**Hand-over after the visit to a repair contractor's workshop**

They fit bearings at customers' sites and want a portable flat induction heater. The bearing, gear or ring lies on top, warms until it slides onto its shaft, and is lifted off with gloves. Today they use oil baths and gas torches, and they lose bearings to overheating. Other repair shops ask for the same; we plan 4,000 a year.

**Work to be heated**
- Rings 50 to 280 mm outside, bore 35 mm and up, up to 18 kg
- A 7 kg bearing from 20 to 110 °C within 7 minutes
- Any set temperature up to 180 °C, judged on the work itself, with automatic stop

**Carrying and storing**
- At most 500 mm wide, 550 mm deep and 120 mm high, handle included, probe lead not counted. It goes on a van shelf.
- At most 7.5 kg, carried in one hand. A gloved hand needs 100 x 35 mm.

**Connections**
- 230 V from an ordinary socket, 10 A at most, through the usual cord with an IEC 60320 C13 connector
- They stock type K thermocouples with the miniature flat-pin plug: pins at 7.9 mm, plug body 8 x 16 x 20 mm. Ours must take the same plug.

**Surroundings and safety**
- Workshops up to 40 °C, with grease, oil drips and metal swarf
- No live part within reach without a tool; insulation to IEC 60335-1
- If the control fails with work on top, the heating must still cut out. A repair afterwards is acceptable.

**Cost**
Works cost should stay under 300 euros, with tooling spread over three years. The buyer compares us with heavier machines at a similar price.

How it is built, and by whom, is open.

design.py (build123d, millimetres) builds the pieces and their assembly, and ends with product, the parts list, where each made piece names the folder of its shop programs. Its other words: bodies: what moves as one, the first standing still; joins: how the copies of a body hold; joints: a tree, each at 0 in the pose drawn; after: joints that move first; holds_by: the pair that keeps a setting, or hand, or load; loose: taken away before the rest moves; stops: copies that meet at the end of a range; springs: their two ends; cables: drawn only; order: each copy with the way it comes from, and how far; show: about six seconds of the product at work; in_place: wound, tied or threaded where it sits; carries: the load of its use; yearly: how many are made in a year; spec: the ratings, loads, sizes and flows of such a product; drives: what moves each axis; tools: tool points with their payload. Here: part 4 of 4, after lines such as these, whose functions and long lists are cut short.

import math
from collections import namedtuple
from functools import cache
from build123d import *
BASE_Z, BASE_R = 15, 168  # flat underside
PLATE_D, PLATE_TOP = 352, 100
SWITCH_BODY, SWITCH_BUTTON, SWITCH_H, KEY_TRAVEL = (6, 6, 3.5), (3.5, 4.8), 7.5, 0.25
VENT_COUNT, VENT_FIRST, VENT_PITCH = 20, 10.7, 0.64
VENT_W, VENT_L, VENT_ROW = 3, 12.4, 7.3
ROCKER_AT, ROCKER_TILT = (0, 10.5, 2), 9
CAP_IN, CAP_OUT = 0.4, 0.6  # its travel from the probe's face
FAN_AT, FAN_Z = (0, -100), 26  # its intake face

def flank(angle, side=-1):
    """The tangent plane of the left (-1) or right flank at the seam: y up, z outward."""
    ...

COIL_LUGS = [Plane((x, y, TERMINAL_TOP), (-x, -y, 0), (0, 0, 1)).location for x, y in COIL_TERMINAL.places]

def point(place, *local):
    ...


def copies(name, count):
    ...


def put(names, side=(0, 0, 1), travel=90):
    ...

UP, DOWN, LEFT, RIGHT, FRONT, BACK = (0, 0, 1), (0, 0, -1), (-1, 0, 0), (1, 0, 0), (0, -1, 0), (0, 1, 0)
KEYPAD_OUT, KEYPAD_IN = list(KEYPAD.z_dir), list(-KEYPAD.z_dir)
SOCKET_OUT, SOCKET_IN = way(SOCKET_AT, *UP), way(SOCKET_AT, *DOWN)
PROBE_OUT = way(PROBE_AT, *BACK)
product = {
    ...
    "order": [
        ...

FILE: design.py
        put(copies("Carrier screw", 7), UP, 40),
        *[put(copies(part, len(COIL_LUGS))) for part in ("Coil lug", "Lug sleeve", "Terminal washer", "Terminal screw")],
        {"put": ["Eleven-way connector-1"], "path": [[0, 0, 15], [-6, -7, 0], [0, 0, 60]]},
        {"group": "left panel", "steps": [{"put": ["Socket panel-1"]}, put(["Probe socket-1", "Side label-1"], SOCKET_OUT, 40)]},
        put("@left panel"),
        put(copies("Vent guard", 2)),
        {"group": "handle", "steps": [
            {"put": ["Lower handle-1"]},
            put("Parking plate-1", UP, 30),
            put("Upper handle-1", UP, 30),
            put(copies("Handle screw", 5), DOWN, 40)]},
        put("@handle"),
        {"group": "controls", "steps": [
            {"put": ["Display board-1"]},
            put(["Display-1", *copies("Lamp", 2)], KEYPAD_OUT, 20),
            *[put([switch, button], KEYPAD_OUT, 20) for switch, button in zip(copies("Key switch", 5), copies("Key button", 5))],
            put(["Two-way header-3", "Five-way header-2"], KEYPAD_IN, 20)]},
        {"group": "cover", "steps": [
            {"put": ["Upper shell-1"]},
            put(copies("Plate insert", 6), UP, 20),
            put("@controls", KEYPAD_IN, 50),
            put(["Two-way connector-3", "Five-way connector-2", *copies("Display screw", 4)], KEYPAD_IN, 50),
            put("Window film-1", KEYPAD_OUT, 20),
            put("Keypad overlay-1", KEYPAD_OUT, 20)]},
        put("@cover", UP, 60),
        put(copies("Shell screw", 9), DOWN),
        put("Plate seal-1", UP, 20),
        put("Top plate-1", UP, 30),
        put(copies("Plate screw", 6), UP, 30),
        {"group": "probe", "steps": [
            {"put": ["Probe body-1"]},
            put(["Contact cap-1", "Lead ferrule-1", *copies("Probe magnet", 2)], UP, 15),
            put("Probe spring-1", UP, 15),
            put("Probe cover-1", UP, 15),
            put("Probe screw-1", UP, 15)]},
        put("@probe", PROBE_OUT, 50),
        put("Probe plug-1", SOCKET_OUT, 30),
        {"put": ["Lead tag-1"], "in_place": "wound"},
    ],
    "show": [
        {"move": {"mains switch": 2 * ROCKER_TILT}, "seconds": 0.4},
        {"move": {"probe": 45, "cap": -CAP_OUT}, "seconds": 0.8},
        *[{"move": {f"{key} key": travel}, "seconds": 0.15} for key in ("mode", "plus", "start") for travel in (KEY_TRAVEL, 0)],
        {"light": True, "seconds": 0.3},
        {"move": {"fan": 2160}, "seconds": 2, "steady": True},
        {"move": {"probe": 0, "cap": 0}, "seconds": 0.8},
        {"move": {"plug": 20}, "seconds": 0.4},
        {"move": {"plug": 0}, "seconds": 0.4},
    ],
    "spec": {
        "size": [None, 500, 100],  # 450 wide without the parked probe
        "grams": 6600,
        "volts": 230,
        "watts": 2300,
        "loads": [{"on": "Top plate-1", "newtons": 196, "way": DOWN, "at": [0, 0, PLATE_TOP]}],
        "mates": [["Mains inlet-1", "IEC 60320 C14"], ["Probe socket-1", "miniature thermocouple socket"]],
        "flows": [{"of": "air", "bar": 0.0005, "in": [FAN_AT[0] + 13, FAN_AT[1] + 32, BASE_Z + 1], "out": point(flank(VENT_FIRST + 10 * VENT_PITCH).location, 0, VENT_ROW, -0.5)}],
    },
}
